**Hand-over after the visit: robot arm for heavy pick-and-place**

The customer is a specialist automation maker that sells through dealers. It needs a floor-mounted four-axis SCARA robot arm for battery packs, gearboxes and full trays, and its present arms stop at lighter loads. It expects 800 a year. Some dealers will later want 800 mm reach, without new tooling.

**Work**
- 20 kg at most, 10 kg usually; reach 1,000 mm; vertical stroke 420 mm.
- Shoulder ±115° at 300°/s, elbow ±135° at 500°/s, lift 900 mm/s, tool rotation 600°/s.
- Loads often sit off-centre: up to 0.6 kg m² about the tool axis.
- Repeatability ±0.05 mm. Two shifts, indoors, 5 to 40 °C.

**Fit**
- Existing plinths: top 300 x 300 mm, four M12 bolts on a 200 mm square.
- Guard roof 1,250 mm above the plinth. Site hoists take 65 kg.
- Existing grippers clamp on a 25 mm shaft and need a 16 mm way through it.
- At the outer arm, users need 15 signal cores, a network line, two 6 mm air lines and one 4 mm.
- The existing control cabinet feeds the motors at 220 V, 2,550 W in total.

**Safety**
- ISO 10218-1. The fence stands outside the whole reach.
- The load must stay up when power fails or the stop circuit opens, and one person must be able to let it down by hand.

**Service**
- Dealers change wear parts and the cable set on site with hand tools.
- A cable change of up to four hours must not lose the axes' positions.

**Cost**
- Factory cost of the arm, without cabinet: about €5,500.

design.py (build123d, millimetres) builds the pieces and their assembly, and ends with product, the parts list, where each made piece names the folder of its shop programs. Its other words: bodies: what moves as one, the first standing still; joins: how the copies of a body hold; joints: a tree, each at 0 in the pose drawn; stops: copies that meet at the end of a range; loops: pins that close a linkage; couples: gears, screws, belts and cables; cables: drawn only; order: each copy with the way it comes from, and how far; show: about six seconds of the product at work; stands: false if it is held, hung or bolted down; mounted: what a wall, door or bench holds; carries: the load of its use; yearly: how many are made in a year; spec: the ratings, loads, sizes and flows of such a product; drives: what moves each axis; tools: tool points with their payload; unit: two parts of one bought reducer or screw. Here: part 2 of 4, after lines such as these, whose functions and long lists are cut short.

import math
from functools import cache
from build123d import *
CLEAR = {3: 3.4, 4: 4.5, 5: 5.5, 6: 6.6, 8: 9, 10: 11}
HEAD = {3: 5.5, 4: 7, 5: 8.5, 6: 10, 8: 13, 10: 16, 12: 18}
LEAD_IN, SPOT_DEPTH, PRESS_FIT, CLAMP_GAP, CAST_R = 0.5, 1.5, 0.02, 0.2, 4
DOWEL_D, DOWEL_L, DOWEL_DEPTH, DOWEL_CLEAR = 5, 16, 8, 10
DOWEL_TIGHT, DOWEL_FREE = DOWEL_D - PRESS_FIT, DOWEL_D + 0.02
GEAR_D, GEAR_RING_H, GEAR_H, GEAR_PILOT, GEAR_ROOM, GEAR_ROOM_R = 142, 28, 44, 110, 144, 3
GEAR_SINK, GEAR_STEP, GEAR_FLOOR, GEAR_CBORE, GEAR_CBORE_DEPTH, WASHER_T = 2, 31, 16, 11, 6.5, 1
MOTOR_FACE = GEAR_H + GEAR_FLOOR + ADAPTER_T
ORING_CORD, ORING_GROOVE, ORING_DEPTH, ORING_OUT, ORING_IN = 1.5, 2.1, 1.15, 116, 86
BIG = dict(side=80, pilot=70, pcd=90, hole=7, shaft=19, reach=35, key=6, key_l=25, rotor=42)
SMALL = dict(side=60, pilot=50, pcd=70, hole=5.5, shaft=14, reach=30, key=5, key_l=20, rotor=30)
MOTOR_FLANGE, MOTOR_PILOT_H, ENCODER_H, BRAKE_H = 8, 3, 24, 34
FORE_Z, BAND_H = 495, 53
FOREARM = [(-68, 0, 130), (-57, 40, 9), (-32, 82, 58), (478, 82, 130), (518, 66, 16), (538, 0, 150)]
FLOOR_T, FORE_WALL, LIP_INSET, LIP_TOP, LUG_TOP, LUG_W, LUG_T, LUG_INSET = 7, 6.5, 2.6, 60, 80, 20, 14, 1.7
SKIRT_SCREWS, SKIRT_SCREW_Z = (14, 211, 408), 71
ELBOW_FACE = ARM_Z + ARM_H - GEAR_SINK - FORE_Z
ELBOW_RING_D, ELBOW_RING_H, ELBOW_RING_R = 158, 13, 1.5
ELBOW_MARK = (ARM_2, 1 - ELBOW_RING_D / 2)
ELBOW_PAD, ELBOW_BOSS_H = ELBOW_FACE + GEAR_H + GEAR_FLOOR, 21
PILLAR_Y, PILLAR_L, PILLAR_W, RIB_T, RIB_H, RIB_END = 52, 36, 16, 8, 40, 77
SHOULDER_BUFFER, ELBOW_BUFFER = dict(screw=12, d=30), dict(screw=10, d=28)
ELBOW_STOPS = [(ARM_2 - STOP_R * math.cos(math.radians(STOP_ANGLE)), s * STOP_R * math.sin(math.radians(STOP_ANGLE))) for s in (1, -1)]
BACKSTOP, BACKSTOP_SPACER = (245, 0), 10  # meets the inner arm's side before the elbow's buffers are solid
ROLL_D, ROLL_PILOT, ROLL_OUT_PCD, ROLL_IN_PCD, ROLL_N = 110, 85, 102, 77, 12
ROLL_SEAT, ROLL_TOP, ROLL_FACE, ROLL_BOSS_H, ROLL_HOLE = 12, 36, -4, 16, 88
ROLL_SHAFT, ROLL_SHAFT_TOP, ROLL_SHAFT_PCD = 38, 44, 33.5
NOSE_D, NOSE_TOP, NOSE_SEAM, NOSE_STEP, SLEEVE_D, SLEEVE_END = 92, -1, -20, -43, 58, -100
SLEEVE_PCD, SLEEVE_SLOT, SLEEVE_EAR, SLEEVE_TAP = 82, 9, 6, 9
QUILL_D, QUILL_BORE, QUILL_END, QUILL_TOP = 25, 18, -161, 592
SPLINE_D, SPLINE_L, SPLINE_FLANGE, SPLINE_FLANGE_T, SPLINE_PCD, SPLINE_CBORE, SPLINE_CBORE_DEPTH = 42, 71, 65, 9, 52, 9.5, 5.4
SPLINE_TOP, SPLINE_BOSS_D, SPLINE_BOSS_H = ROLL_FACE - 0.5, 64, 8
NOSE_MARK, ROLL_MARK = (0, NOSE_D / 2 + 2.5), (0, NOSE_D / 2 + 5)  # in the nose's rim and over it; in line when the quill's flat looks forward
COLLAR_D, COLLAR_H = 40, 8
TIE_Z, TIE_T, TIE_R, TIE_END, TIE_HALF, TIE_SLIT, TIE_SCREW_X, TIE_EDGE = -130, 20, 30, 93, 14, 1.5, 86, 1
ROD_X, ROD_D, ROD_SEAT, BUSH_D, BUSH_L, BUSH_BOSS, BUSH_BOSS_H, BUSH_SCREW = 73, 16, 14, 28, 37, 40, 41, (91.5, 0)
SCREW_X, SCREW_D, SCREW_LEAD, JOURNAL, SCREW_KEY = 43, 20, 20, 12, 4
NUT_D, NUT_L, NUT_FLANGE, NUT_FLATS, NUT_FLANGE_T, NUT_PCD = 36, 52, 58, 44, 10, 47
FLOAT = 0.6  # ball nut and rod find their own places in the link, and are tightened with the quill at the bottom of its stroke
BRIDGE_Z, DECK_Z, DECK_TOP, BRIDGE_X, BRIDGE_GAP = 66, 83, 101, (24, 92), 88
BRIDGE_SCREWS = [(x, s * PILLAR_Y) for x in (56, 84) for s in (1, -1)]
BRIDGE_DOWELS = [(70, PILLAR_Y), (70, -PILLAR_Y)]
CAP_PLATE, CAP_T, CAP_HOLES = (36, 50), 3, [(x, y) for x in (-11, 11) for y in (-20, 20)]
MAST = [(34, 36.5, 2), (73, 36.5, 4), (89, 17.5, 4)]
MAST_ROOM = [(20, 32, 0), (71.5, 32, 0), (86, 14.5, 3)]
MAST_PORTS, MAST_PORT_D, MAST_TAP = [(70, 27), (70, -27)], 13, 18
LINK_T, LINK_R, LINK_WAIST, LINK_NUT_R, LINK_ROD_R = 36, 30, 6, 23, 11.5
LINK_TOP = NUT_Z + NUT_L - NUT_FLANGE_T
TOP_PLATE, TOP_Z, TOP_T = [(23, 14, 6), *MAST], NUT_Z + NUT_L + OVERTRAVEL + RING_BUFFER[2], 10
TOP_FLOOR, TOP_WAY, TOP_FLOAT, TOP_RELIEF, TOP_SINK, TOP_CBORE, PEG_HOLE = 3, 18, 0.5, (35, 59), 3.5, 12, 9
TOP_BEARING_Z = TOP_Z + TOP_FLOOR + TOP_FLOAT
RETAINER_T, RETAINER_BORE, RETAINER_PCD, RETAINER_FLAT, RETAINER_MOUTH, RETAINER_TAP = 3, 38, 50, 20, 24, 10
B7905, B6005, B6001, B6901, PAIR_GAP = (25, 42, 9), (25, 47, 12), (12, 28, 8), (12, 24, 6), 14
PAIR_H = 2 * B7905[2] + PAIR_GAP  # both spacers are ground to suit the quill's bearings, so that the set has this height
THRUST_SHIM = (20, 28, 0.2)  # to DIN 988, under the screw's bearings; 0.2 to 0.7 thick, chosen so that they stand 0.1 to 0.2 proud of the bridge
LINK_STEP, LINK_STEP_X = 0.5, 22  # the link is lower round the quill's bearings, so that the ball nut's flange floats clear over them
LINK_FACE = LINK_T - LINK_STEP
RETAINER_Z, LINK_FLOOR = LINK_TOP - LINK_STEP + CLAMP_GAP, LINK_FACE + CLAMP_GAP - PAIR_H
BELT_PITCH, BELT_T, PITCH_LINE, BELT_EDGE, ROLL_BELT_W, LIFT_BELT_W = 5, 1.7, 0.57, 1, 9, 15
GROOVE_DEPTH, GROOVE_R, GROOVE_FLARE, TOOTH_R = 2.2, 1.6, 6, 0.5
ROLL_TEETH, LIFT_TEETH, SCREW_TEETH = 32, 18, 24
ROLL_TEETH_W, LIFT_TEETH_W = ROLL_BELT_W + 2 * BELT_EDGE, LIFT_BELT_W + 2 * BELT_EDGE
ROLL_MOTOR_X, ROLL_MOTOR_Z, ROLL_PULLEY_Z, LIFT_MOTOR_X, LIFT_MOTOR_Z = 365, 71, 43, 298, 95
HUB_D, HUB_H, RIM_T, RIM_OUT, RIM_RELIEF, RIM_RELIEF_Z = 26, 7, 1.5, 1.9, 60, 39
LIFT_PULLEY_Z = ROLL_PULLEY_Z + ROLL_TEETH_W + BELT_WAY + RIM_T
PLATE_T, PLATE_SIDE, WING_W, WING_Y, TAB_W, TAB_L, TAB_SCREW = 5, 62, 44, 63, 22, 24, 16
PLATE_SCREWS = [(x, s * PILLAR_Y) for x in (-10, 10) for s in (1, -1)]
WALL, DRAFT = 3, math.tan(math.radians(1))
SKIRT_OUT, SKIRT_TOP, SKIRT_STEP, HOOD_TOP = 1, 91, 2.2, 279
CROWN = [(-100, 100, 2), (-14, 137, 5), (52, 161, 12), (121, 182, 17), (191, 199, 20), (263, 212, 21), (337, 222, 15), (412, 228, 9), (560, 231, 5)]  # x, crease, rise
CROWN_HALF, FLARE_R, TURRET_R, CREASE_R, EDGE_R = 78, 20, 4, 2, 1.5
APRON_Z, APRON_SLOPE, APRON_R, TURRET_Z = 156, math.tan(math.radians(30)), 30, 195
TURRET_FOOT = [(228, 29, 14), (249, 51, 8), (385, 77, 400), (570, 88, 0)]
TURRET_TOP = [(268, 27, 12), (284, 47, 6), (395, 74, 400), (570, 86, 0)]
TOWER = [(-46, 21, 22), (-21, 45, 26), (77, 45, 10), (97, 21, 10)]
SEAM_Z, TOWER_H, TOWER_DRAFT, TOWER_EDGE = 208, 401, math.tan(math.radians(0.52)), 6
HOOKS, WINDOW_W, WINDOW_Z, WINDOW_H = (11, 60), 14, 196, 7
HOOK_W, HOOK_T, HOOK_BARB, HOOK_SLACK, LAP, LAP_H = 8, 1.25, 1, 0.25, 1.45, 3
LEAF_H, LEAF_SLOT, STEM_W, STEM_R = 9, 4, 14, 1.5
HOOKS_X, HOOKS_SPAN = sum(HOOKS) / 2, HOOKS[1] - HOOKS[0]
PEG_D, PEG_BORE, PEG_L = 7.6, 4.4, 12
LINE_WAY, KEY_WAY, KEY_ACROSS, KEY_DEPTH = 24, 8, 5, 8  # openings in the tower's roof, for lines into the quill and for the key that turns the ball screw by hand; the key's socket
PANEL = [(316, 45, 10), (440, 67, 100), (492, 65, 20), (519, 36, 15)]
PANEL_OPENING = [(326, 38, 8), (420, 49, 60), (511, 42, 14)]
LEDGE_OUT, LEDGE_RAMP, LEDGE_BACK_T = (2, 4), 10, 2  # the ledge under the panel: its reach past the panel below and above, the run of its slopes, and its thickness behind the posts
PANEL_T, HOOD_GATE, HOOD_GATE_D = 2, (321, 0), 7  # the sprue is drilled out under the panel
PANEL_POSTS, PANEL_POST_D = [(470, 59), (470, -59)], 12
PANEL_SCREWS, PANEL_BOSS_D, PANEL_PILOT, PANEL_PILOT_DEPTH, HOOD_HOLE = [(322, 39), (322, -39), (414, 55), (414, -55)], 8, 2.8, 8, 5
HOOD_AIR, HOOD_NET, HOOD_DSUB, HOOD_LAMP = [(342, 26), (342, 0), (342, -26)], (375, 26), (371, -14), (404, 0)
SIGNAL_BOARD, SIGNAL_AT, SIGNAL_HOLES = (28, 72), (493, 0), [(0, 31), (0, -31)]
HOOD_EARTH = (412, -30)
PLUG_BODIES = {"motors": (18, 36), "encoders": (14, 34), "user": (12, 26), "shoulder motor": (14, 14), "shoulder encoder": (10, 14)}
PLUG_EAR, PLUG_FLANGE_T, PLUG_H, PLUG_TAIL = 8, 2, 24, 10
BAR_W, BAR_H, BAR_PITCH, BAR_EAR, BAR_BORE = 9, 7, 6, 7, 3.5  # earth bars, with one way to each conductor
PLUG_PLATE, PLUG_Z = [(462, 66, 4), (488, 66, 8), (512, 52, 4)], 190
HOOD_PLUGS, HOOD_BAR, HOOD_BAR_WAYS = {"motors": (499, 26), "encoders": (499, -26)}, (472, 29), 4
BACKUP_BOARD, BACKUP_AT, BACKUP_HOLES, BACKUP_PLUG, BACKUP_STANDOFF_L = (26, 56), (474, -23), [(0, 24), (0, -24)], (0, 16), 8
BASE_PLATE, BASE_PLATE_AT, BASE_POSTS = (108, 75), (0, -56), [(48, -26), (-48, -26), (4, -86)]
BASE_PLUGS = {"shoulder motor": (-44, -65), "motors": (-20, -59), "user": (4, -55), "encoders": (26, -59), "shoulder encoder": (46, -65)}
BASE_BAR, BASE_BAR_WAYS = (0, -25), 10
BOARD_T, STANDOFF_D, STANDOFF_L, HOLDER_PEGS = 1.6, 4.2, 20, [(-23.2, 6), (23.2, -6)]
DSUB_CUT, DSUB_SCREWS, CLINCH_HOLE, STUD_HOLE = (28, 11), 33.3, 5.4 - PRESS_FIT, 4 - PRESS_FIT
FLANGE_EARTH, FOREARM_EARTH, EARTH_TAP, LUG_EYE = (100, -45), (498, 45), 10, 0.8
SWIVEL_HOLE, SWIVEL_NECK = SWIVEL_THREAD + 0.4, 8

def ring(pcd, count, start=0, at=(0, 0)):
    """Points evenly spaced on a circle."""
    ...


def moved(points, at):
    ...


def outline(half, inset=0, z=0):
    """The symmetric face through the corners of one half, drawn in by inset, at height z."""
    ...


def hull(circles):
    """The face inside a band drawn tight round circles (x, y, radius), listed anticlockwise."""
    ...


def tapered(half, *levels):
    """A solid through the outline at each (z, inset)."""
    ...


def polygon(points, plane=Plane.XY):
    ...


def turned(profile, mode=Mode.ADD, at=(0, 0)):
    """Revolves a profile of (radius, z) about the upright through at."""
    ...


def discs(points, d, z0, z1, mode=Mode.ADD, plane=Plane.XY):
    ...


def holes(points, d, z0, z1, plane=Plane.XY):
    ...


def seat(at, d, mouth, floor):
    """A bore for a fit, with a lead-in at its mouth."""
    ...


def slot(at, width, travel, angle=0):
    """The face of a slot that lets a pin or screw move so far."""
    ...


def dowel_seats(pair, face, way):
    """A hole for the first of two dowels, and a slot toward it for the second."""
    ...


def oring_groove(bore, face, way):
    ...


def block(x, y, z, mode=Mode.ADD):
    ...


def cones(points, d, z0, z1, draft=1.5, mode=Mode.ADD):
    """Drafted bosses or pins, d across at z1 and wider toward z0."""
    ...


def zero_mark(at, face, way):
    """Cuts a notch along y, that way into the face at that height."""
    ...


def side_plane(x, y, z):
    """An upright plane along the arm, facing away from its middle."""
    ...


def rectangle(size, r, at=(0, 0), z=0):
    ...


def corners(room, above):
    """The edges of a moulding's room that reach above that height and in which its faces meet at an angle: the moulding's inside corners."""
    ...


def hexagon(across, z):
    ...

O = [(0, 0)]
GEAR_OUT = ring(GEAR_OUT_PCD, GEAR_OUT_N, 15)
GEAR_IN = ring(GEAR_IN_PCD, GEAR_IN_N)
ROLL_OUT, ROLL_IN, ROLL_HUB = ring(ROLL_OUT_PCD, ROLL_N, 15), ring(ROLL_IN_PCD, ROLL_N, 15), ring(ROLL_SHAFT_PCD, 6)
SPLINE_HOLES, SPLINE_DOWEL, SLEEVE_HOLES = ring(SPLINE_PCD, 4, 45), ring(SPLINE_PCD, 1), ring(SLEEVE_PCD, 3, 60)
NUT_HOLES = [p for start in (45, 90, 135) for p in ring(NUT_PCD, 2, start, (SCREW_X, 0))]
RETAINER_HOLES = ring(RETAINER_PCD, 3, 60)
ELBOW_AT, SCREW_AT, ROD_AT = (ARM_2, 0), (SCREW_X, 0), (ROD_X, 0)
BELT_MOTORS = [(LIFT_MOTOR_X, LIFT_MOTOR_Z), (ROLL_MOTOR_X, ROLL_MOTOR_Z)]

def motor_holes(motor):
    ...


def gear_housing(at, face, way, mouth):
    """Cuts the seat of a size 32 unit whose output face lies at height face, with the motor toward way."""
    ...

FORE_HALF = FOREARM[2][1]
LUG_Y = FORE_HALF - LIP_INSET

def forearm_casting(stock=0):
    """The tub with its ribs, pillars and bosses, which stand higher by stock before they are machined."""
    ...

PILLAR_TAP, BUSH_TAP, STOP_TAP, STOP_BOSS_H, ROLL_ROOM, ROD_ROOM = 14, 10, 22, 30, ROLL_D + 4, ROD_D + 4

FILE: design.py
def make_forearm():
    with BuildPart() as part:
        add(forearm_casting())
        # The ring that hides the elbow's gear
        discs([ELBOW_AT], ELBOW_RING_D, -ELBOW_RING_H, 0)
        fillet(part.faces().filter_by(Plane.XY).filter_by_position(Axis.Z, -0.1, 0.1)[0].inner_wires()[0].edges(), ELBOW_RING_R)
        # The rebate that seats the hood
        extrude(outline(FOREARM, -1, BAND_H).cut(outline(FOREARM, LIP_INSET, BAND_H)), LUG_TOP - BAND_H, (0, 0, 1), mode=Mode.SUBTRACT)
        gear_housing(ELBOW_AT, ELBOW_FACE, 1, -ELBOW_RING_H)
        zero_mark(ELBOW_MARK, -ELBOW_RING_H, 1)
        zero_mark(ROLL_MARK, 0, 1)
        holes(O, ROLL_ROOM, ROLL_BOSS_H, LIP_TOP)
        seat((0, 0), ROLL_D, ROLL_BOSS_H, ROLL_SEAT)
        holes(O, ROLL_HOLE, 0, ROLL_SEAT)
        holes([(ROLL_MOTOR_X, 0)], RIM_RELIEF, RIM_RELIEF_Z, ELBOW_PAD)
        holes(ROLL_OUT, 4, 0, ROLL_SEAT)
        seat(ROD_AT, BUSH_D, BUSH_BOSS_H, BUSH_BOSS_H - BUSH_L)
        holes([ROD_AT], ROD_ROOM, 0, BUSH_BOSS_H)
        holes([BUSH_SCREW], 4, BUSH_BOSS_H - BUSH_TAP, BUSH_BOSS_H)
        holes([*ELBOW_STOPS, BACKSTOP], ELBOW_BUFFER["screw"], 0, STOP_TAP)
        holes(BRIDGE_SCREWS, 6, BRIDGE_Z - PILLAR_TAP, BRIDGE_Z)
        holes(BRIDGE_DOWELS, DOWEL_TIGHT, BRIDGE_Z - DOWEL_DEPTH, BRIDGE_Z)
        for x, face in BELT_MOTORS:
            holes(moved(PLATE_SCREWS, (x, 0)), 5, face - PLATE_T - PILLAR_TAP, face - PLATE_T)
        holes(PANEL_POSTS, 6, ELBOW_PAD - PILLAR_TAP, ELBOW_PAD)
        holes([FOREARM_EARTH], 4, ELBOW_PAD - EARTH_TAP, ELBOW_PAD)
        for x in SKIRT_SCREWS:
            for s in (1, -1):
                holes(O, 4, -LUG_T - 2, 1, side_plane(x, s * LUG_Y, SKIRT_SCREW_Z))
    return part.part


def crown_section(x, crease, rise):
    drop = rise * (100 / CROWN_HALF) ** 2
    top = Edge.make_three_point_arc((x, -100, crease + rise - drop), (x, 0, crease + rise), (x, 100, crease + rise - drop))
    return Wire([top, *Wire.make_polygon([top @ 1, (x, 100, 20), (x, -100, 20), top @ 0], close=False).edges()])


@cache
def hood_body(wall=0):
    """The hood's outside, or with a wall the room under it."""
    side = lambda z, step=0: (z, wall - SKIRT_OUT + step + (z - BAND_H) * DRAFT)
    stub = lambda z: (z, wall + (z - SEAM_Z) * DRAFT)
    knee, inset = stub(APRON_Z - wall / 4)
    with BuildPart() as part:
        # The tower's stub spreads into an apron over the nose
        add(tapered(TOWER, (SKIRT_TOP, inset - (knee - SKIRT_TOP) * APRON_SLOPE), (knee, inset), stub(HOOD_TOP)))
        fillet(part.edges().filter_by_position(Axis.Z, knee - 0.1, knee + 0.1), APRON_R + wall)
        add(Solid.make_loft([crown_section(x, crease - wall * 1.04, rise) for x, crease, rise in CROWN]))
        fillet([e for e in part.edges(Select.NEW) if e.bounding_box().max.Z < HOOD_TOP - 1], FLARE_R + wall)
        block((-100, TOWER[-1][0] + 12), (-70, 70), (SEAM_Z + wall, HOOD_TOP + 1), Mode.SUBTRACT)
        add(Solid.make_loft([outline(TURRET_FOOT, wall, TURRET_Z).outer_wire(), outline(TURRET_TOP, wall * 0.9, HOOD_TOP - wall).outer_wire()], ruled=True))
        fillet([e for e in part.edges(Select.NEW) if e.bounding_box().max.Z < HOOD_TOP - 2 * WALL and TURRET_FOOT[0][0] < e.center().X < CROWN[-1][0] - 5], TURRET_R + wall)
        step = SKIRT_TOP - wall
        add(tapered(FOREARM, side(BAND_H), side(step - 2), side(step, SKIRT_STEP), side(HOOD_TOP + 5, SKIRT_STEP)), mode=Mode.INTERSECT)
        fillet([e for e in part.edges(Select.NEW) if SKIRT_TOP + 5 < e.bounding_box().min.Z and e.bounding_box().max.Z < CROWN[-1][1] + 9], wall / 2 if wall else CREASE_R)
    return part.part


def hood_openings():
    """What the hood's outer mould half forms: the tower's mouth with its rebate and hook pockets, and the panel's recess, opening and screw holes."""
    with BuildPart() as part:
        add(tapered(TOWER, (SEAM_Z - LAP_H - 0.5, LAP + 0.2), (SEAM_Z, LAP)))
        extrude(outline(TOWER, -1, SEAM_Z), WALL)
        length, span = HOOKS_SPAN + WINDOW_W + 2, 2 * (TOWER[1][1] - LAP)
        loft([rectangle((length, span - 0.3), 0, (HOOKS_X, 0), WINDOW_Z - 3), rectangle((length + 2, span), 0, (HOOKS_X, 0), SEAM_Z)])
        add(tapered(PANEL, (HOOD_TOP - PANEL_T, -0.4), (HOOD_TOP, -0.5)))
        add(tapered(PANEL_OPENING, (HOOD_TOP - PANEL_T - WALL, 0.2), (HOOD_TOP - PANEL_T, 0)))
        discs(PANEL_POSTS, HOOD_HOLE, HOOD_TOP - PANEL_T - WALL, HOOD_TOP)
        discs(PANEL_SCREWS, PANEL_PILOT, HOOD_TOP - PANEL_T - PANEL_PILOT_DEPTH, HOOD_TOP)
    return part.part


@cache
def hood_outside():
    with BuildPart() as part:
        add(hood_body())
        fillet([e for e in part.edges() if e.bounding_box().min.Z > HOOD_TOP - 0.1], EDGE_R)
    return part.part


@cache
def hood_room():
    """The room under the hood, with its corners rounded by half the wall. Behind the posts the panel's ledge joins the walls and thins, so that neither a slit nor a lump is left."""
    ledge, thin, posts, back = HOOD_TOP - PANEL_T - WALL, HOOD_TOP - PANEL_T - LEDGE_BACK_T, PANEL_POSTS[0][0], CROWN[-1][0]
    behind = posts + PANEL_POST_D / 2 + 2
    with BuildPart() as part:
        add(hood_body(WALL))
        fillet([e for e in corners(part.part, BAND_H) if e.bounding_box().max.Z < SKIRT_TOP], WALL / 2)
        add(tapered(PANEL, (ledge, -LEDGE_OUT[0]), (HOOD_TOP, -LEDGE_OUT[1])).split(Plane.YZ.offset(posts + 1), Keep.BOTTOM), mode=Mode.SUBTRACT)
        with BuildSketch(Plane.XZ):
            with BuildLine():
                under = FilletPolyline((posts, ledge), (behind, ledge), (behind + LEDGE_RAMP, thin), (back, thin), radius=2 * LEDGE_RAMP)
                Polyline(under @ 1, (back, HOOD_TOP), (posts - LEDGE_RAMP, HOOD_TOP), under @ 0)
            make_face()
        extrude(amount=FORE_HALF, both=True, mode=Mode.SUBTRACT)
        fillet(corners(part.part, ledge - 1), WALL / 2)
        cones(PANEL_SCREWS, PANEL_BOSS_D, HOOD_TOP, HOOD_TOP - PANEL_T - 10, 1, Mode.SUBTRACT)
        fillet([e for e in part.edges().filter_by_position(Axis.Z, ledge - 0.1, ledge + 0.1) if min(e.distance_to((*at, ledge)) for at in PANEL_SCREWS) < PANEL_BOSS_D / 2 + 0.5], WALL / 4)
    return part.part


def hood_window(x, s, reach=WALL):
    """The room of one snap window, from the hook's pocket outward."""
    with BuildPart() as part:
        block((x - WINDOW_W / 2, x + WINDOW_W / 2), (s * (TOWER[1][1] - 2), s * (TOWER[1][1] + reach)), (WINDOW_Z, WINDOW_Z + WINDOW_H))
    return part.part


def make_hood():
    with BuildPart() as part:
        add(hood_outside())
        add(hood_room(), mode=Mode.SUBTRACT)
        add(hood_openings(), mode=Mode.SUBTRACT)
        add([hood_window(x, s) for x in HOOKS for s in (1, -1)], mode=Mode.SUBTRACT)
        holes([HOOD_GATE], HOOD_GATE_D, HOOD_TOP - PANEL_T - WALL, HOOD_TOP)
        for x in SKIRT_SCREWS:
            for s in (1, -1):
                holes(O, HOOD_HOLE, -1, 2 * WALL, side_plane(x, s * LUG_Y, SKIRT_SCREW_Z))
    return part.part


def tower_body(wall=0):
    """The tower's outside, or with a wall the room in it; z = 0 is the seam."""
    with BuildPart() as part:
        top = TOWER_H - wall
        low = WINDOW_Z - SEAM_Z - 2 if wall else 0
        add(tapered(TOWER, (low, wall + low * TOWER_DRAFT), (top, wall + top * TOWER_DRAFT)))
        fillet(part.edges().group_by(Axis.Z)[-1], TOWER_EDGE - wall)
    return part.part


HOOK_BACK, HOOK_TIP = TOWER[1][1] - WALL - 1, -LEAF_SLOT - LEAF_H
HOOK_ENDS = (HOOKS[0] - HOOK_W / 2 - 2, HOOKS[1] + HOOK_W / 2 + 2)


def tower_hooks(s):
    """A leaf that hangs by its middle under the tower's rim; a barb on each end looks out through a window of the hood."""
    face, catch = TOWER[1][1] - WALL + HOOK_T, WINDOW_Z + WINDOW_H - SEAM_Z - HOOK_SLACK
    barb = [(face - 0.5, catch), (face + HOOK_BARB, catch), (face + HOOK_BARB, catch - 1.5), (face, HOOK_TIP + 1), (face - 0.5, HOOK_TIP + 1)]
    with BuildPart() as part:
        with BuildSketch(Plane.XZ.offset(-s * HOOK_BACK)) as leaf:
            with Locations((HOOKS_X, HOOK_TIP)):
                Rectangle(HOOKS_SPAN + HOOK_W, LEAF_H, align=(Align.CENTER, Align.MIN))
                Rectangle(STEM_W, -HOOK_TIP, align=(Align.CENTER, Align.MIN))
            fillet([v for v in leaf.vertices() if abs(v.X - HOOKS_X) < STEM_W and v.Y < -1], STEM_R)
        extrude(amount=-s * (face - HOOK_BACK))
        for x in HOOKS:
            extrude(polygon([(s * y, z) for y, z in barb], Plane.YZ.offset(x - HOOK_W / 2)), HOOK_W, (1, 0, 0))
    return part.part


def tower_solid():
    """The tower with its lip and hooks, before it is hollowed."""
    with BuildPart() as part:
        add(tower_body())
        add(tapered(TOWER, (-LAP_H, LAP + 0.3), (0, LAP + 0.2)))
        block(HOOK_ENDS, (-50, 50), (-LAP_H, 0), Mode.SUBTRACT)
        add([tower_hooks(s) for s in (1, -1)])
    return part.part


def tower_room():
    """The hollow, in which a peg hangs from the roof: it sits in the top plate and keeps the tower from rocking on its hooks."""
    roof = TOWER_H - WALL
    with BuildPart() as part:
        add(tower_body(WALL))
        cones([ROD_AT], PEG_D, roof, roof - PEG_L, 1, Mode.SUBTRACT)
        cones([ROD_AT], PEG_BORE, roof - PEG_L, roof, 0.6)
        # The openings over the quill's bore and the ball screw's end
        cones(O, LINE_WAY, roof - 1, TOWER_H)
        cones([SCREW_AT], KEY_WAY, roof - 1, TOWER_H)
    return part.part


def make_tower():
    with BuildPart() as part:
        add(tower_solid())
        add(tower_room(), mode=Mode.SUBTRACT)
    return part.part


HOOD_DSUB_HOLES = moved(ring(DSUB_SCREWS, 2, 90), HOOD_DSUB)


def user_panel_blank():
    with BuildSketch() as blank:
        add(outline(PANEL))
        add(rectangle(DSUB_CUT[::-1], 2, HOOD_DSUB), mode=Mode.SUBTRACT)
        for points, d in (([ELBOW_AT], SWIVEL_HOLE), (HOOD_AIR[::2], 14.4), (HOOD_AIR[1:2], 12.4), ([HOOD_NET, HOOD_LAMP], 20.4), (PANEL_POSTS + PANEL_SCREWS, CLEAR[4])):
            with Locations(*points):
                Circle(d / 2, mode=Mode.SUBTRACT)
    return blank.sketch


def make_user_panel():
    with BuildPart() as part:
        extrude(user_panel_blank(), PANEL_T)
        holes(HOOD_DSUB_HOLES, CLEAR[3], 0, PANEL_T)
        holes(moved(SIGNAL_HOLES, SIGNAL_AT), STANDOFF_D - PRESS_FIT, 0, PANEL_T)
        holes([HOOD_EARTH], STUD_HOLE, 0, PANEL_T)
    return part.part


PLUG_POST_L, PANEL_POST_L, POST_TAP = PLUG_Z - ELBOW_PAD, HOOD_TOP - PANEL_T - WALL - PLUG_Z - PANEL_T, 16
STUD_L, STUD_R, RELIEF_L, RELIEF_R, TOMMY_D, TOMMY_DROP = 11, 3, 2, 2.3, 4, 30
POST_STUD = [(0, -STUD_L), (STUD_R - 0.6, -STUD_L), (STUD_R, 0.6 - STUD_L), (STUD_R, -RELIEF_L), (RELIEF_R, -RELIEF_L), (RELIEF_R, 0), (PANEL_POST_D / 2, 0)]


def post(length, tap):
    """A pillar with a stud below and a tapped hole above; a cross hole takes the bar that tightens it."""
    with BuildPart() as part:
        turned([*POST_STUD, (PANEL_POST_D / 2, length), (0, length)])
        holes(O, tap, length - POST_TAP, length)
        holes(O, TOMMY_D, -PANEL_POST_D, PANEL_POST_D, radial(0, length - TOMMY_DROP))
    return part.part


def make_plug_post():
    return post(PLUG_POST_L, 6)


def make_panel_post():
    """Stands between a plug plate and its panel."""
    return post(PANEL_POST_L, 4)


def plug_screws(name, at=(0, 0)):
    return ring(PLUG_BODIES[name][1] + PLUG_EAR, 2, 90, at)


def bar_screws(ways, angle=90, at=(0, 0)):
    return ring((ways - 1) * BAR_PITCH + 2 * BAR_EAR, 2, angle, at)


HOOD_PLUG_HOLES, BASE_PLUG_HOLES = ([p for name, at in plugs.items() for p in plug_screws(name, at)] for plugs in (HOOD_PLUGS, BASE_PLUGS))
HOOD_BAR_HOLES, BASE_BAR_HOLES = bar_screws(HOOD_BAR_WAYS, 90, HOOD_BAR), bar_screws(BASE_BAR_WAYS, 0, BASE_BAR)


def plate_blank(face, plugs, posts):
    """A plug plate as it is cut, with a window for each socket and a hole for each post."""
    with BuildSketch() as blank:
        add(face)
        for name, at in plugs.items():
            add(rectangle([size + 0.6 for size in PLUG_BODIES[name]], 1, at), mode=Mode.SUBTRACT)
        with Locations(*posts):
            Circle(CLEAR[6] / 2, mode=Mode.SUBTRACT)
    return blank.sketch


def plug_plate_blank():
    return plate_blank(outline(PLUG_PLATE), HOOD_PLUGS, PANEL_POSTS)


def make_plug_plate():
    with BuildPart() as part:
        extrude(plug_plate_blank(), PANEL_T)
        holes(HOOD_PLUG_HOLES + HOOD_BAR_HOLES, 3, 0, PANEL_T)
        holes(moved(BACKUP_HOLES, BACKUP_AT), STANDOFF_D - PRESS_FIT, 0, PANEL_T)
    return part.part


def base_plug_plate_blank():
    return plate_blank(rectangle(BASE_PLATE, 6, BASE_PLATE_AT), BASE_PLUGS, BASE_POSTS)


def make_base_plug_plate():
    with BuildPart() as part:
        extrude(base_plug_plate_blank(), PANEL_T)
        holes(BASE_PLUG_HOLES + BASE_BAR_HOLES, 3, 0, PANEL_T)
    return part.part


# ---------------------------------------------------------------- lift
ROD_FIT, ROD_L, ROD_TAP = ROD_D - 0.04, LINK_TOP - LINK_T + ROD_SEAT - TIE_Z, 18
ROD_MARK_D, ROD_MARK = ROD_FIT - 0.4, (-TIE_Z - 1, -TIE_Z)  # the lift's zero: a ring that lies level with the forearm's underside, and never enters the bushing
MAST_Z = DECK_TOP - CLAMP_GAP
MAST_L = TOP_Z - MAST_Z


def make_guide_rod():
    with BuildPart() as part:
        discs(O, ROD_FIT, 0, ROD_L)
        chamfer(part.edges().filter_by(GeomType.CIRCLE), LEAD_IN)
        holes(O, 8, ROD_L - ROD_TAP, ROD_L)
        turned([(ROD_MARK_D / 2, ROD_MARK[0]), (ROD_D, ROD_MARK[0]), (ROD_D, ROD_MARK[1]), (ROD_MARK_D / 2, ROD_MARK[1])], Mode.SUBTRACT)
    return part.part


def mast_section():
    with BuildSketch() as ports:
        with Locations(*MAST_PORTS):
            Circle(MAST_PORT_D / 2)
    with BuildSketch() as section:
        add(outline(MAST))
        add(outline(MAST_ROOM).cut(ports.sketch), mode=Mode.SUBTRACT)
    return section.sketch


def make_mast():
    """An extruded channel round ball screw and rod, which holds the screw's upper bearing still."""
    with BuildPart() as part:
        extrude(mast_section(), MAST_L)
        holes(MAST_PORTS, 6, 0, MAST_TAP)
        holes(MAST_PORTS, 6, MAST_L - MAST_TAP, MAST_L)
    return part.part


BRIDGE_HALF = PILLAR_Y + PILLAR_W / 2
BRIDGE = [(BRIDGE_X[0], 30, 6), (46, BRIDGE_HALF, 6), (BRIDGE_X[1], BRIDGE_HALF, 6)]
BRIDGE_H, BRIDGE_SHOULDER, ROD_WAY, CAP_TAP_DEPTH = MAST_Z - BRIDGE_Z, 24, ROD_D + 2, 10
THRUST_FLOOR = DECK_TOP - 2 * B6001[2] - THRUST_SHIM[2] - BRIDGE_Z


def make_bridge():
    """Spans both belts and carries the ball screw's thrust bearings, which stand proud so that their cap clamps them."""
    with BuildPart() as part:
        extrude(outline(BRIDGE), BRIDGE_H)
        block((0, 100), (-BRIDGE_GAP / 2, BRIDGE_GAP / 2), (0, DECK_Z - BRIDGE_Z), Mode.SUBTRACT)
        seat(SCREW_AT, B6001[1], BRIDGE_H, THRUST_FLOOR)
        holes([SCREW_AT], BRIDGE_SHOULDER, 0, BRIDGE_H)
        holes([ROD_AT], ROD_WAY, 0, BRIDGE_H)
        holes(moved(CAP_HOLES, SCREW_AT), 4, BRIDGE_H - CAP_TAP_DEPTH, BRIDGE_H)
        holes(BRIDGE_SCREWS + MAST_PORTS, CLEAR[6], 0, BRIDGE_H)
        dowel_seats(BRIDGE_DOWELS, 0, 1)
    return part.part


def make_bearing_cap():
    with BuildPart() as part:
        extrude(rectangle(CAP_PLATE, 4), CAP_T)
        holes(O, BRIDGE_SHOULDER, 0, CAP_T)
        holes(CAP_HOLES, CLEAR[4], 0, CAP_T)
    return part.part

def make_top_plate():
    """Carries the ball screw's upper bearing and buffer, and is tightened where the screw runs freely. One hole takes the tower's peg, and the key for the rod's screw."""
    inner, outer = (d / 2 for d in TOP_RELIEF)
    with BuildPart() as part:
        extrude(outline(TOP_PLATE), TOP_T)
        seat(SCREW_AT, B6901[1], TOP_T, TOP_FLOOR)
        holes([SCREW_AT], TOP_WAY, 0, TOP_T)
        seat(ROD_AT, PEG_HOLE, TOP_T, 0)
        holes(MAST_PORTS, CLEAR[6], 0, TOP_T)
        holes(MAST_PORTS, TOP_CBORE, TOP_T - TOP_SINK, TOP_T)
        # Room for the heads of the ball nut's screws while the buffer gives
        turned([(inner, 0), (outer, 0), (outer, TOP_SINK), (inner, TOP_SINK)], Mode.SUBTRACT, SCREW_AT)
    return part.part


def link_outline():
    return hull([(0, 0, LINK_R), (SCREW_X, -LINK_WAIST, LINK_NUT_R), (*ROD_AT, LINK_ROD_R), (SCREW_X, LINK_WAIST, LINK_NUT_R)])


def make_upper_link():
    """Joins the quill's bearings, the ball nut and the guide rod."""
    with BuildPart() as part:
        extrude(link_outline(), LINK_T)
        block((-2 * LINK_R, LINK_STEP_X), (-2 * LINK_R, 2 * LINK_R), (LINK_FACE, LINK_T), Mode.SUBTRACT)
        seat((0, 0), B7905[1], LINK_FACE, LINK_FLOOR)
        holes(O, RETAINER_BORE, 0, LINK_T)
        holes(RETAINER_HOLES, 3, LINK_FACE - RETAINER_TAP, LINK_FACE)
        seat(SCREW_AT, NUT_D + FLOAT, LINK_T, 0)
        holes(NUT_HOLES, 6, LINK_T - PILLAR_TAP, LINK_T)
        seat(ROD_AT, ROD_D + FLOAT, 0, ROD_SEAT)
        holes([ROD_AT], CLEAR[8], 0, LINK_T)
    return part.part


def make_bearing_retainer():
    """Open toward the ball nut."""
    with BuildPart() as part:
        discs(O, 2 * LINK_R, 0, RETAINER_T)
        block((RETAINER_FLAT, 50), (-50, 50), (0, RETAINER_T), Mode.SUBTRACT)
        block((0, 50), (-RETAINER_MOUTH / 2, RETAINER_MOUTH / 2), (0, RETAINER_T), Mode.SUBTRACT)
        holes(O, RETAINER_BORE, 0, RETAINER_T)
        holes(RETAINER_HOLES, CLEAR[3], 0, RETAINER_T)
    return part.part


TIE_SHOULDER, TIE_HEAD_Y, TIE_CBORE, TIE_TAP_END = 42, 11, 10, -11.5


def tie_outline():
    return hull([(0, 0, TIE_R), (TIE_END - 5, 5 - TIE_HALF, 5), (TIE_END - 5, TIE_HALF - 5, 5)])


def make_tie_plate():
    """Clamps the guide rod and holds the quill in a bearing."""
    with BuildPart() as part:
        extrude(tie_outline(), TIE_T)
        chamfer(part.edges().filter_by(Axis.Z, reverse=True), TIE_EDGE)
        seat((0, 0), B6005[1] - PRESS_FIT, TIE_T, TIE_T - B6005[2])
        holes(O, TIE_SHOULDER, 0, TIE_T)
        seat(ROD_AT, ROD_D, TIE_T, 0)
        block((ROD_X, TIE_END), (-TIE_SLIT / 2, TIE_SLIT / 2), (0, TIE_T), Mode.SUBTRACT)
        cross = side_plane(TIE_SCREW_X, TIE_HEAD_Y, TIE_T / 2)
        holes(O, TIE_CBORE, 0, TIE_R, cross)
        holes(O, CLEAR[5], -TIE_HEAD_Y, 0, cross)
        holes(O, 5, TIE_TAP_END - TIE_HEAD_Y, -TIE_HEAD_Y, cross)
    return part.part


COLLAR_SCREWS = (45, 135)
COLLAR_OUTSIDE = [(15.5, 0), (15.5, 1), (COLLAR_D / 2, 1), (COLLAR_D / 2, COLLAR_H + 0.5), (COLLAR_D / 2 - LEAD_IN, COLLAR_H + 1)]
COLLAR_BORE = QUILL_D + 0.04  # slips over the tie bearing's seat
COLLAR_INSIDE = [(COLLAR_BORE / 2 + LEAD_IN, COLLAR_H + 1), (COLLAR_BORE / 2, COLLAR_H + 1 - LEAD_IN), (COLLAR_BORE / 2, 0)]


def radial(angle, z, r=0):
    """A plane at radius r that faces outward at that angle."""
    way = Vector(1, 0, 0).rotate(Axis.Z, angle)
    return Plane(way * r + (0, 0, z), x_dir=(0, 0, 1), z_dir=way)


def make_quill_collar():
    with BuildPart() as part:
        turned(COLLAR_OUTSIDE + COLLAR_INSIDE)
        for angle in COLLAR_SCREWS:
            holes(O, 4, 0, COLLAR_D, radial(angle, 1 + COLLAR_H / 2))
    return part.part


# ---------------------------------------------------------------- roll
NOSE_H, NOSE_LIP, NOSE_CBORE, NOSE_CBORE_DEPTH = NOSE_TOP - NOSE_SEAM, NOSE_TOP - ROLL_FACE, 8, 5
NOSE_FLOOR, SPLINE_SEAT = NOSE_H - NOSE_LIP, SPLINE_TOP - SPLINE_FLANGE_T - NOSE_SEAM
NOSE_BOSS = [(SPLINE_BOSS_D / 2 - LEAD_IN, -SPLINE_BOSS_H), (SPLINE_BOSS_D / 2, LEAD_IN - SPLINE_BOSS_H), (SPLINE_BOSS_D / 2, 0)]
NOSE_OUTSIDE = [(NOSE_D / 2 - LEAD_IN, 0), (NOSE_D / 2, LEAD_IN), (NOSE_D / 2, NOSE_H)]
NOSE_SOCKET = [(ROLL_PILOT / 2 + LEAD_IN, NOSE_H), (ROLL_PILOT / 2, NOSE_H - LEAD_IN), (ROLL_PILOT / 2, NOSE_FLOOR), (SPLINE_FLANGE / 2 + 0.5, NOSE_FLOOR), (SPLINE_FLANGE / 2 + 0.5, SPLINE_SEAT)]
NOSE_BORE = [(SPLINE_D / 2 + LEAD_IN, SPLINE_SEAT), (SPLINE_D / 2, SPLINE_SEAT - LEAD_IN), (SPLINE_D / 2, -SPLINE_BOSS_H)]


def make_spline_adapter():
    """The grey collar under the nose: it centres the spline nut by its ground body on the roll gear's output, and drives it by a dowel and four screws."""
    with BuildPart() as part:
        turned(NOSE_BOSS + NOSE_OUTSIDE + NOSE_SOCKET + NOSE_BORE)
        holes(ROLL_IN, CLEAR[4], 0, NOSE_FLOOR)
        holes(ROLL_IN, NOSE_CBORE, 0, NOSE_CBORE_DEPTH)
        holes(SPLINE_HOLES, 5, -SPLINE_BOSS_H, SPLINE_SEAT)
        holes(SPLINE_DOWEL, DOWEL_TIGHT, SPLINE_SEAT - DOWEL_DEPTH, SPLINE_SEAT)
        holes(SLEEVE_HOLES, 4, 0, SLEEVE_TAP)
        zero_mark(NOSE_MARK, NOSE_H, -1)
    return part.part


SLEEVE_H, SLEEVE_STEP = NOSE_SEAM - SLEEVE_END, NOSE_STEP - SLEEVE_END
SLEEVE_OUTSIDE = [(SLEEVE_D / 2 - 2, 0), (SLEEVE_D / 2, 2), (SLEEVE_D / 2, SLEEVE_STEP), (NOSE_D / 2 - 4, SLEEVE_STEP), (NOSE_D / 2 - 1, SLEEVE_STEP + 3), (NOSE_D / 2, SLEEVE_H)]
SLEEVE_PILOT, SLEEVE_WAY = SPLINE_BOSS_D + 0.2, COLLAR_D + 2  # the quill's collar runs up into the sleeve while the lift's buffer gives
SLEEVE_INSIDE = [(SLEEVE_PILOT / 2, SLEEVE_H), (SLEEVE_PILOT / 2, SLEEVE_STEP + 5), (SLEEVE_D / 2 - 4, SLEEVE_STEP + 5), (SLEEVE_D / 2 - 4, 4), (SLEEVE_WAY / 2, 4), (SLEEVE_WAY / 2, 0)]


def make_nose_sleeve():
    with BuildPart() as part:
        turned(SLEEVE_OUTSIDE + SLEEVE_INSIDE)
        for x, y in SLEEVE_HOLES:
            extrude(hull([(x, y, SLEEVE_SLOT / 2), (1.5 * x, 1.5 * y, SLEEVE_SLOT / 2)]), SLEEVE_H - SLEEVE_EAR, mode=Mode.SUBTRACT)
        holes(SLEEVE_HOLES, CLEAR[4], 0, SLEEVE_H)
    return part.part


# ---------------------------------------------------------------- belt drives
def tip_radius(teeth):
    return teeth * BELT_PITCH / math.tau - PITCH_LINE


def groove_side(teeth):
    """One side of the groove that lies along +x: the centres of its bottom and of the tooth's corner, and the normal of the flank between them."""
    tip, along = tip_radius(teeth), Vector(1, 0).rotate(Axis.Z, GROOVE_FLARE)
    bottom, normal = Vector(tip - GROOVE_DEPTH + GROOVE_R, 0), along.rotate(Axis.Z, 90)
    start = bottom + normal * (GROOVE_R + TOOTH_R)
    flank = math.sqrt((tip - TOOTH_R) ** 2 - start.dot(normal) ** 2) - start.dot(along)
    return bottom, start + along * flank, normal


def grooves(teeth, width):
    """Cuts the grooves of an HTD 5M pulley, with round bottoms, flared flanks and rounded corners."""
    bottom, corner, normal = groove_side(teeth)
    low, high, out = bottom + normal * GROOVE_R, corner - normal * TOOTH_R, corner.normalized()
    with BuildSketch() as groove:
        with BuildLine():
            RadiusArc(bottom - (GROOVE_R, 0), low, GROOVE_R)
            Line(low, high)
            RadiusArc(high, corner + out * TOOTH_R, -TOOTH_R)
            Polyline(corner + out * TOOTH_R, corner + out * 2, ((corner + out * 2).X, 0))
            mirror(about=Plane.XZ)
        make_face()
    extrude([groove.face().rotate(Axis.Z, 360 * k / teeth) for k in range(teeth)], width, (0, 0, 1), mode=Mode.SUBTRACT)


def keyway(bore, width):
    """The reach of a DIN 6885 hub keyway from the axis."""
    return bore / 2 + {4: 1.8, 5: 2.3, 6: 2.8}[width]


def pulley_outside(teeth, width):
    """A pulley's profile: teeth from z = 0, then a rim."""
    r = tip_radius(teeth)
    return [(r, 0), (r, width), (r + RIM_OUT, width), (r + RIM_OUT, width + RIM_T)]


def bore_profile(d, height, bottom=0):
    return [(d / 2 + LEAD_IN, height), (d / 2, height - LEAD_IN), (d / 2, bottom)]


ROLL_PULLEY_SEAT, ROLL_PULLEY_WEB, ROLL_PULLEY_RECESS, ROLL_PULLEY_WAY = ROLL_PULLEY_Z + ROLL_TEETH_W - ROLL_SHAFT_TOP, 4, 41, 28
ROLL_PULLEY_SOCKET = [*bore_profile(ROLL_SHAFT, ROLL_TEETH_W + RIM_T, ROLL_PULLEY_SEAT), (ROLL_PULLEY_WAY / 2, ROLL_PULLEY_SEAT)]
ROLL_PULLEY_HOLLOW = [(ROLL_PULLEY_WAY / 2, ROLL_PULLEY_WEB), (ROLL_PULLEY_RECESS / 2, ROLL_PULLEY_WEB), (ROLL_PULLEY_RECESS / 2, 0)]


def make_roll_pulley():
    """Fitted rim down on the roll gear's hollow shaft."""
    with BuildPart() as part:
        turned(pulley_outside(ROLL_TEETH, ROLL_TEETH_W) + ROLL_PULLEY_SOCKET + ROLL_PULLEY_HOLLOW)
        grooves(ROLL_TEETH, ROLL_TEETH_W)
        holes(ROLL_HUB, CLEAR[3], ROLL_PULLEY_WEB, ROLL_PULLEY_SEAT)
    return part.part


PLATE_SLOT, TAB_X = 5, WING_W / 2 + PLATE_T


def motor_plate_flat():
    """The plate without its tab."""
    with BuildSketch() as sketch:
        RectangleRounded(PLATE_SIDE, PLATE_SIDE, 3)
        Rectangle(WING_W, 2 * WING_Y)
    return sketch.sketch


def make_motor_plate():
    """Slides under its screws; a screw in the tab bears on the pillar and tensions the belt."""
    with BuildPart() as part:
        extrude(motor_plate_flat(), PLATE_T)
        with BuildSketch(Plane.XZ.offset(-WING_Y)):
            with BuildLine():
                FilletPolyline((0, 0), (TAB_X, 0), (TAB_X, -TAB_L), radius=PLATE_T)
                FilletPolyline((0, PLATE_T), (TAB_X + PLATE_T, PLATE_T), (TAB_X + PLATE_T, -TAB_L), radius=2 * PLATE_T)
                Line((0, 0), (0, PLATE_T))
                Line((TAB_X, -TAB_L), (TAB_X + PLATE_T, -TAB_L))
            make_face()
            Rectangle(WING_W, 4 * TAB_L, mode=Mode.SUBTRACT)
        extrude(amount=TAB_W)
        extrude([slot(at, CLEAR[5], PLATE_SLOT) for at in PLATE_SCREWS], PLATE_T, (0, 0, 1), mode=Mode.SUBTRACT)
        holes(O, SMALL["pilot"], 0, PLATE_T)
        holes(motor_holes(SMALL), 5, 0, PLATE_T)
        holes([(PILLAR_Y, -TAB_SCREW)], 4, TAB_X, TAB_X + PLATE_T, Plane.YZ)
    return part.part


# ---------------------------------------------------------------- bought parts, to the usual sizes of their kind
# Teeth, rollers, balls, windings and contacts inside them are left off
def revolved(profile):
    with BuildPart() as part:
        turned(profile)
    return part.part


def tube(inside, outside, height):
    return revolved([(inside / 2, 0), (outside / 2, 0), (outside / 2, height), (inside / 2, height)])


HEX_KEY = {3: 2.5, 4: 3, 5: 4, 6: 5, 8: 6, 10: 8, 12: 10}


def shank(d, length):
    return [(0, -length), (d / 2 - 0.4, -length), (d / 2, 0.4 - length), (d / 2, 0)]


@cache
def cap_screw(d, length):
    head = HEAD[d] / 2
    with BuildPart() as part:
        turned([*shank(d, length), (head, 0), (head, 0.9 * d), (head - 0.08 * d, d), (0, d)])
        extrude(hexagon(HEX_KEY[d], 0.45 * d), d, mode=Mode.SUBTRACT)
    return part.part


@cache
def washer_screw(d, length):
    """A cap screw with a captive washer, whose underside lies at z = 0."""
    with BuildPart() as part:
        add(cap_screw(d, length).moved(Pos(0, 0, WASHER_T)))
        discs(O, 2 * d, 0, WASHER_T)
    return part.part


@cache
def button_screw(d, length):
    head, high = 0.95 * d if d < 6 else 5.25, 0.55 * d
    with BuildPart() as part:
        turned([*shank(d, length), (head, 0), (head, 0.15 * high), (0.72 * head, 0.7 * high), (0.42 * head, high), (0, high)])
        extrude(hexagon(HEX_KEY[d - 1] if d > 3 else 2, 0.3 * high), d, mode=Mode.SUBTRACT)
    return part.part


def tapping_screw(d, length):
    with BuildPart() as part:
        turned([*shank(d, length), (d, 0), (d, 1.3), (0.6 * d, 2.6), (0, 2.6)])
        block((-1.8, 1.8), (-0.4, 0.4), (1.2, 3), Mode.SUBTRACT)
        block((-0.4, 0.4), (-1.8, 1.8), (1.2, 3), Mode.SUBTRACT)
    return part.part


def hex_bolt(d, length):
    with BuildPart() as part:
        turned([*shank(d, length), (0, 0)])
        extrude(hexagon(1.75 * d, 0), 0.7 * d)
    return part.part


def set_screw(d, length):
    with BuildPart() as part:
        turned([*shank(d, length), (0, 0)])
        extrude(hexagon(d / 2, -2), 2, mode=Mode.SUBTRACT)
    return part.part


def dowel():
    r = DOWEL_D / 2
    return revolved([(0, 0), (r - 0.5, 0), (r, 0.5), (r, DOWEL_L - 0.5), (r - 0.5, DOWEL_L), (0, DOWEL_L)])


def oring(bore):
    with BuildPart() as part:
        Torus((bore + ORING_CORD) / 2, ORING_CORD / 2)
    return part.part


def inner_ring(size):
    return tube(size[0], size[0] + 0.32 * (size[1] - size[0]), size[2])


def outer_ring(size):
    # Balls, cage and shields are one with the ring
    bore, outside, width = size
    r, shield = (bore + 0.32 * (outside - bore)) / 2 + 0.03, (outside - 0.32 * (outside - bore)) / 2
    return revolved([(r, 0.3), (shield, 0.3), (shield, 0), (outside / 2, 0), (outside / 2, width), (shield, width), (shield, width - 0.3), (r, width - 0.3)])


def key_room(shaft, width, z0, z1, mode):
    """A DIN 6885 key on a shaft along z, or its seat."""
    reach = keyway(shaft, width) - 0.2
    block((reach - width, reach), (-width / 2, width / 2), (z0, z1), mode)


def parallel_key(shaft, width, length):
    with BuildPart() as part:
        key_room(shaft, width, 0, length, Mode.ADD)
    return part.part


def lock_nut(d, outside, height):
    """A slotted shaft nut with a nylon locking ring."""
    with BuildPart() as part:
        discs(O, outside, 0, height)
        holes(O, d, 0, height)
        with PolarLocations(outside / 2, 4, 45):
            Box(4, 4, 4 * height, mode=Mode.SUBTRACT)
    return part.part


def set_screw_plane(width, r):
    """Where the set screw lies in the hub of a motor's pulley."""
    return radial(90, width + RIM_T + HUB_H / 2, r)


def motor_pulley(teeth, width):
    """With two rims, a hub, a keyway and a tapped hole."""
    rim, top = tip_radius(teeth) + RIM_OUT, width + RIM_T + HUB_H
    with BuildPart() as part:
        turned([(rim, -RIM_T), (rim, 0), *pulley_outside(teeth, width), (HUB_D / 2, top - HUB_H), (HUB_D / 2, top), *bore_profile(SMALL["shaft"], top, -RIM_T)])
        grooves(teeth, width)
        block((0, keyway(SMALL["shaft"], SMALL["key"])), (-SMALL["key"] / 2, SMALL["key"] / 2), (-RIM_T, top), Mode.SUBTRACT)
        holes(O, 4, 0, HUB_D / 2, set_screw_plane(width, 0))
    return part.part


def screw_pulley():
    """Fitted rim down."""
    with BuildPart() as part:
        turned(pulley_outside(SCREW_TEETH, LIFT_TEETH_W) + bore_profile(JOURNAL, LIFT_TEETH_W + RIM_T))
        grooves(SCREW_TEETH, LIFT_TEETH_W)
        block((0, keyway(JOURNAL, SCREW_KEY)), (-SCREW_KEY / 2, SCREW_KEY / 2), (0, LIFT_TEETH_W + RIM_T), Mode.SUBTRACT)
    return part.part


def servo_section(motor):
    """Square, with its corners scooped out for the screws."""
    with BuildSketch() as section:
        add(rectangle((motor["side"],) * 2, 6))
        for x, y in motor_holes(motor):
            add(hull([(x, y, motor["hole"] * 0.9), (2 * x, 2 * y, motor["hole"] * 2)]), mode=Mode.SUBTRACT)
    return section.sketch


def servo_case(motor, length):
    """Flange, stator and end shields; the shaft leaves toward -z."""
    side, stub = motor["side"], motor["shaft"] / 2 + 3
    with BuildPart() as part:
        extrude(rectangle((side, side), 6), MOTOR_FLANGE)
        extrude(servo_section(motor), length)
        discs(O, motor["pilot"] - 0.03, -MOTOR_PILOT_H, 0)
        holes(motor_holes(motor), motor["hole"], 0, MOTOR_FLANGE)
        holes(O, motor["rotor"] + 1, 17.9, length - 14.9)
        holes(O, 2 * stub + 0.06, -MOTOR_PILOT_H, length)
        block((-9, 9), (side / 2, side / 2 + 12), (length - 24, length - 4))  # power socket
    return part.part


def servo_rotor(motor, length, tail=0):
    stub, r, reach = motor["shaft"] / 2 + 3, motor["shaft"] / 2 - 0.01, motor["reach"]
    end = length + tail + 10
    with BuildPart() as part:
        turned([(0, -reach), (r - 0.5, -reach), (r, 0.5 - reach), (r, -MOTOR_PILOT_H), (stub, -MOTOR_PILOT_H), (stub, 18), (motor["rotor"] / 2, 18),
                (motor["rotor"] / 2, length - 15), (stub, length - 15), (stub, length - 1), (4, length - 1), (4, end), (0, end)])
        key_room(motor["shaft"], motor["key"], 1 - reach, 1 - reach + motor["key_l"], Mode.SUBTRACT)
        if motor is BIG:
            holes(O, 6, -reach, 16 - reach)
    return part.part


def servo_end(motor, height, socket):
    """The brake's or the encoder's housing on the motor's back."""
    side = motor["side"]
    with BuildPart() as part:
        extrude(servo_section(motor), height)
        holes(O, 9, 0, 12 if socket else height)
        if socket:
            block((-8, 8), (-side / 2 - 12, -side / 2), (4, 18))
    return part.part


def flexspline():
    """Hat-shaped flexspline on the outer ring of the crossed roller bearing."""
    r = GEAR_D / 2 - 0.02
    with BuildPart() as part:
        turned([(r, 0), (r, GEAR_RING_H), (57, GEAR_RING_H), (57, 21), (62, 16), (57, 11), (57, 4), (40.8, 4), (40.8, 42), (40, 42), (40, 3.2), (55, 3.2), (55, 0)])
        holes(GEAR_OUT, 5, 0, PILLAR_TAP)
        oring_groove(ORING_OUT, 0, 1)
    return part.part


def circular_spline():
    """Circular spline on the inner ring and the rollers."""
    r = GEAR_PILOT / 2 - 0.02
    with BuildPart() as part:
        turned([(43, 5), (56.96, 5), (56.96, 11), (61.94, 16), (56.96, 21), (56.96, GEAR_RING_H), (r, GEAR_RING_H), (r, GEAR_H), (40.85, GEAR_H), (40.85, 30), (43, 28)])
        holes(GEAR_IN, 5, GEAR_H - PILLAR_TAP, GEAR_H)
        oring_groove(ORING_IN, GEAR_H, -1)
    return part.part


SHAFT_END = MOTOR_FACE - BIG["reach"]


def wave_generator():
    """Cam and thin bearing on a keyed hub."""
    with BuildPart() as part:
        turned([(3.3, SHAFT_END - 4), (12, SHAFT_END - 4), (12, 29), (39.95, 29), (39.95, 42), (30, 42), (30, 39), (16, 39), (16, 53), (BIG["shaft"] / 2, 53), (BIG["shaft"] / 2, SHAFT_END), (3.3, SHAFT_END)])
        block((0, keyway(BIG["shaft"], BIG["key"])), (-BIG["key"] / 2, BIG["key"] / 2), (SHAFT_END, 53), Mode.SUBTRACT)
    return part.part


def roll_flexspline():
    """Flexspline, outer bearing ring and input cover with its two oil plugs."""
    r, hub = ROLL_D / 2 - 0.02, ROLL_SHAFT / 2 + 0.03
    with BuildPart() as part:
        turned([(r, ROLL_SEAT), (r, ROLL_TOP), (30, ROLL_TOP), (30, 40), (hub, 40), (hub, 32), (31.2, 32), (31.2, 3), (31.8, 3), (31.8, 31), (43, 31), (43, 25), (47, 21), (43, 17), (43, ROLL_SEAT)])
        holes(ROLL_OUT, CLEAR[4], ROLL_SEAT, ROLL_TOP)
        discs(ring(ROLL_IN_PCD, 2, 90), 8, ROLL_TOP, ROLL_TOP + 2.5)
    return part.part


def roll_circular_spline():
    """Circular spline, inner bearing ring and output cover."""
    r, hub = ROLL_PILOT / 2 - 0.02, ROLL_SHAFT / 2 + 0.03
    with BuildPart() as part:
        turned([(r, ROLL_FACE), (r, ROLL_SEAT), (42.96, ROLL_SEAT), (42.96, 17), (46.94, 21), (42.96, 25), (42.96, 30), (33.5, 30), (33.5, 14), (31.85, 13), (31.85, 2.5), (hub, 2.5), (hub, ROLL_FACE)])
        holes(ROLL_IN, 4, ROLL_FACE, ROLL_FACE + 12)
    return part.part


def roll_wave_generator():
    r = ROLL_SHAFT / 2 - 0.01
    with BuildPart() as part:
        turned([(14.5, -3), (r, -3), (r, 2.6), (22, 2.6), (22, 3), (31.15, 3), (31.15, 13), (22, 13), (22, 31.9), (r, 31.9), (r, ROLL_SHAFT_TOP), (14.5, ROLL_SHAFT_TOP)])
        holes(ROLL_HUB, 3, ROLL_SHAFT_TOP - 8, ROLL_SHAFT_TOP)
    return part.part


TRACKS, TRACK_D, TRACK_END = ring(QUILL_D, 4, 22.5), 3, 430
CLIP_Z, CLIP_T, CLIP_GROOVE = RETAINER_Z - PAIR_H - 1.2, 1.2, 23.9


def spline_shaft():
    """The quill: four ball tracks, a flat and a conical seat for the tool, a clip groove and a thread at the top."""
    r, tight, top = QUILL_D / 2 - 0.01, QUILL_D / 2 + 0.005, TIE_Z + TIE_T
    low = top - B6005[2]
    with BuildPart() as part:
        turned([(QUILL_BORE / 2, QUILL_END), (r - 0.8, QUILL_END), (r, QUILL_END + 0.8), (r, low - 1), (tight, low), (tight, top), (r, top), (r, CLIP_Z - 0.05), (CLIP_GROOVE / 2, CLIP_Z - 0.05), (CLIP_GROOVE / 2, CLIP_Z + CLIP_T),
                (r, CLIP_Z + CLIP_T), (r, QUILL_TOP), (QUILL_BORE / 2, QUILL_TOP)])
        holes(TRACKS, TRACK_D, QUILL_END, TRACK_END)
        block((-r, 1 - r), (-r, r), (QUILL_END + 10, QUILL_END + 25), Mode.SUBTRACT)
        with Locations(radial(180, QUILL_END + 15, r - 1.75)):
            Cone(0.1, 1.6, 1.5, mode=Mode.SUBTRACT)
    return part.part


def spline_nut():
    """Flange at z = 0, facing up."""
    with BuildPart() as part:
        discs(O, SPLINE_FLANGE, -SPLINE_FLANGE_T, 0)
        discs(O, SPLINE_D - 0.01, -SPLINE_L, 0)
        holes(O, QUILL_D + 0.04, -SPLINE_L, 0)
        discs(TRACKS, TRACK_D - 0.06, 5 - SPLINE_L, -5)
        holes(SPLINE_HOLES, CLEAR[5], -SPLINE_FLANGE_T, 0)
        holes(SPLINE_HOLES, SPLINE_CBORE, -SPLINE_CBORE_DEPTH, 0)
        extrude(slot(SPLINE_DOWEL[0], DOWEL_FREE, 1), SPLINE_FLANGE_T, (0, 0, -1), mode=Mode.SUBTRACT)
    return part.part


SCREW_NUT_H, SCREW_KEY_L, QUILL_NUT_H, QUILL_SPACER = 7.6, 14, 10.5, 4


def ball_screw():
    # Its right-hand ball track is left off
    r, low, top = JOURNAL / 2 - 0.005, LIFT_PULLEY_Z - RIM_T - SCREW_NUT_H - 2, TOP_BEARING_Z + B6901[2]
    with BuildPart() as part:
        turned([(0, low), (r - 0.5, low), (r, low + 0.5), (r, DECK_TOP), (8.3, DECK_TOP), (8.3, DECK_TOP + 4), (SCREW_D / 2, DECK_TOP + 5),
                (SCREW_D / 2, TOP_Z - 2), (7.5, TOP_Z - 1), (7.5, TOP_BEARING_Z), (r + 0.01, TOP_BEARING_Z), (r + 0.01, top), (r - 0.5, top + 0.5), (0, top + 0.5)])
        key_room(JOURNAL, SCREW_KEY, LIFT_PULLEY_Z + 2, LIFT_PULLEY_Z + 2 + SCREW_KEY_L, Mode.SUBTRACT)
        extrude(hexagon(KEY_ACROSS, top + 0.5 - KEY_DEPTH), KEY_DEPTH, mode=Mode.SUBTRACT)
    return part.part


def ball_nut():
    """Flanged nut to DIN 69051, with flats."""
    with BuildPart() as part:
        discs(O, NUT_FLANGE, NUT_L - NUT_FLANGE_T, NUT_L)
        block((-NUT_FLATS / 2, NUT_FLATS / 2), (-NUT_FLANGE, NUT_FLANGE), (0, NUT_L), Mode.INTERSECT)
        discs(O, NUT_D - 0.03, 0, NUT_L)
        holes(O, SCREW_D + 0.06, 0, NUT_L)
        holes(moved(NUT_HOLES, (-SCREW_X, 0)), CLEAR[6], 0, NUT_L)
    return part.part


def belt(width, *wheels):
    """A belt round pulleys (x, teeth)."""
    # Its teeth are left off
    with BuildPart() as part:
        extrude(hull([(x, 0, tip_radius(teeth) + BELT_T) for x, teeth in wheels]), width)
        extrude(hull([(x, 0, tip_radius(teeth) + 0.02) for x, teeth in wheels]), width, mode=Mode.SUBTRACT)
    return part.part


def stop_buffer(screw, d):
    """A polyurethane sleeve, stretched over the head of a cap screw."""
    return tube(HEAD[screw] - 0.5, d, screw)


def plug_pair(name):
    """A flanged panel socket with its latched plug on top."""
    # Socket and plug are drawn as one
    across, along = PLUG_BODIES[name]
    with BuildPart() as part:
        extrude(rectangle((across + 2, along + 2 * PLUG_EAR), 2), PLUG_FLANGE_T)
        extrude(rectangle((across, along), 1, z=-PLUG_TAIL), PLUG_TAIL + PLUG_H / 2)
        extrude(rectangle((across - 2, along - 2), 1), PLUG_H)
        block((-across / 2 - 3, 0), (-4, 4), (PLUG_H / 3, PLUG_H - 2))
        holes(plug_screws(name), CLEAR[3], 0, PLUG_FLANGE_T)
    return part.part


def bar_ways(ways):
    return [(k - (ways - 1) / 2) * BAR_PITCH for k in range(ways)]


def earth_bar(ways):
    """A brass bar along y, with a cross hole and a clamp screw for each conductor."""
    end = bar_screws(ways)[0][1] + 4
    with BuildPart() as part:
        block((-BAR_W / 2, BAR_W / 2), (-end, end), (0, BAR_H))
        discs([(0, y) for y in bar_ways(ways)], 5, BAR_H, BAR_H + 3)
        holes([(y, BAR_H / 2) for y in bar_ways(ways)], BAR_BORE, -BAR_W, BAR_W, Plane.YZ)
        holes(bar_screws(ways), CLEAR[3], 0, BAR_H)
    return part.part


def bulkhead(thread, head, height, tail, bore, cup=0):
    """A round panel part: head on the panel's face at z = 0, thread behind it."""
    with BuildPart() as part:
        turned([(0, -tail), (thread / 2, -tail), (thread / 2, 0), (head / 2, 0), (head / 2, 3), (thread / 2, 3), (thread / 2, height - 1), (thread / 2 - 1, height), (0, height)])
        holes(O, bore, height - cup if cup else -tail, height)
    return part.part


def air_fitting(tube_d):
    r = tube_d / 2 + 4
    with BuildPart() as part:
        extrude(hexagon(14 if tube_d == 4 else 17, 0), 4)
        turned([(0, -16), (r, -16), (r, 8), (r - 1.5, 8), (r - 1.5, 10), (r - 0.5, 10), (r - 0.5, 11.5), (0, 11.5)])
        holes(O, tube_d, -16, 12)
    return part.part


def clinch_nut():
    return revolved([(2, -0.9), (2.7, -0.9), (2.7, 0), (3.95, 0), (3.95, 2), (2, 2)])
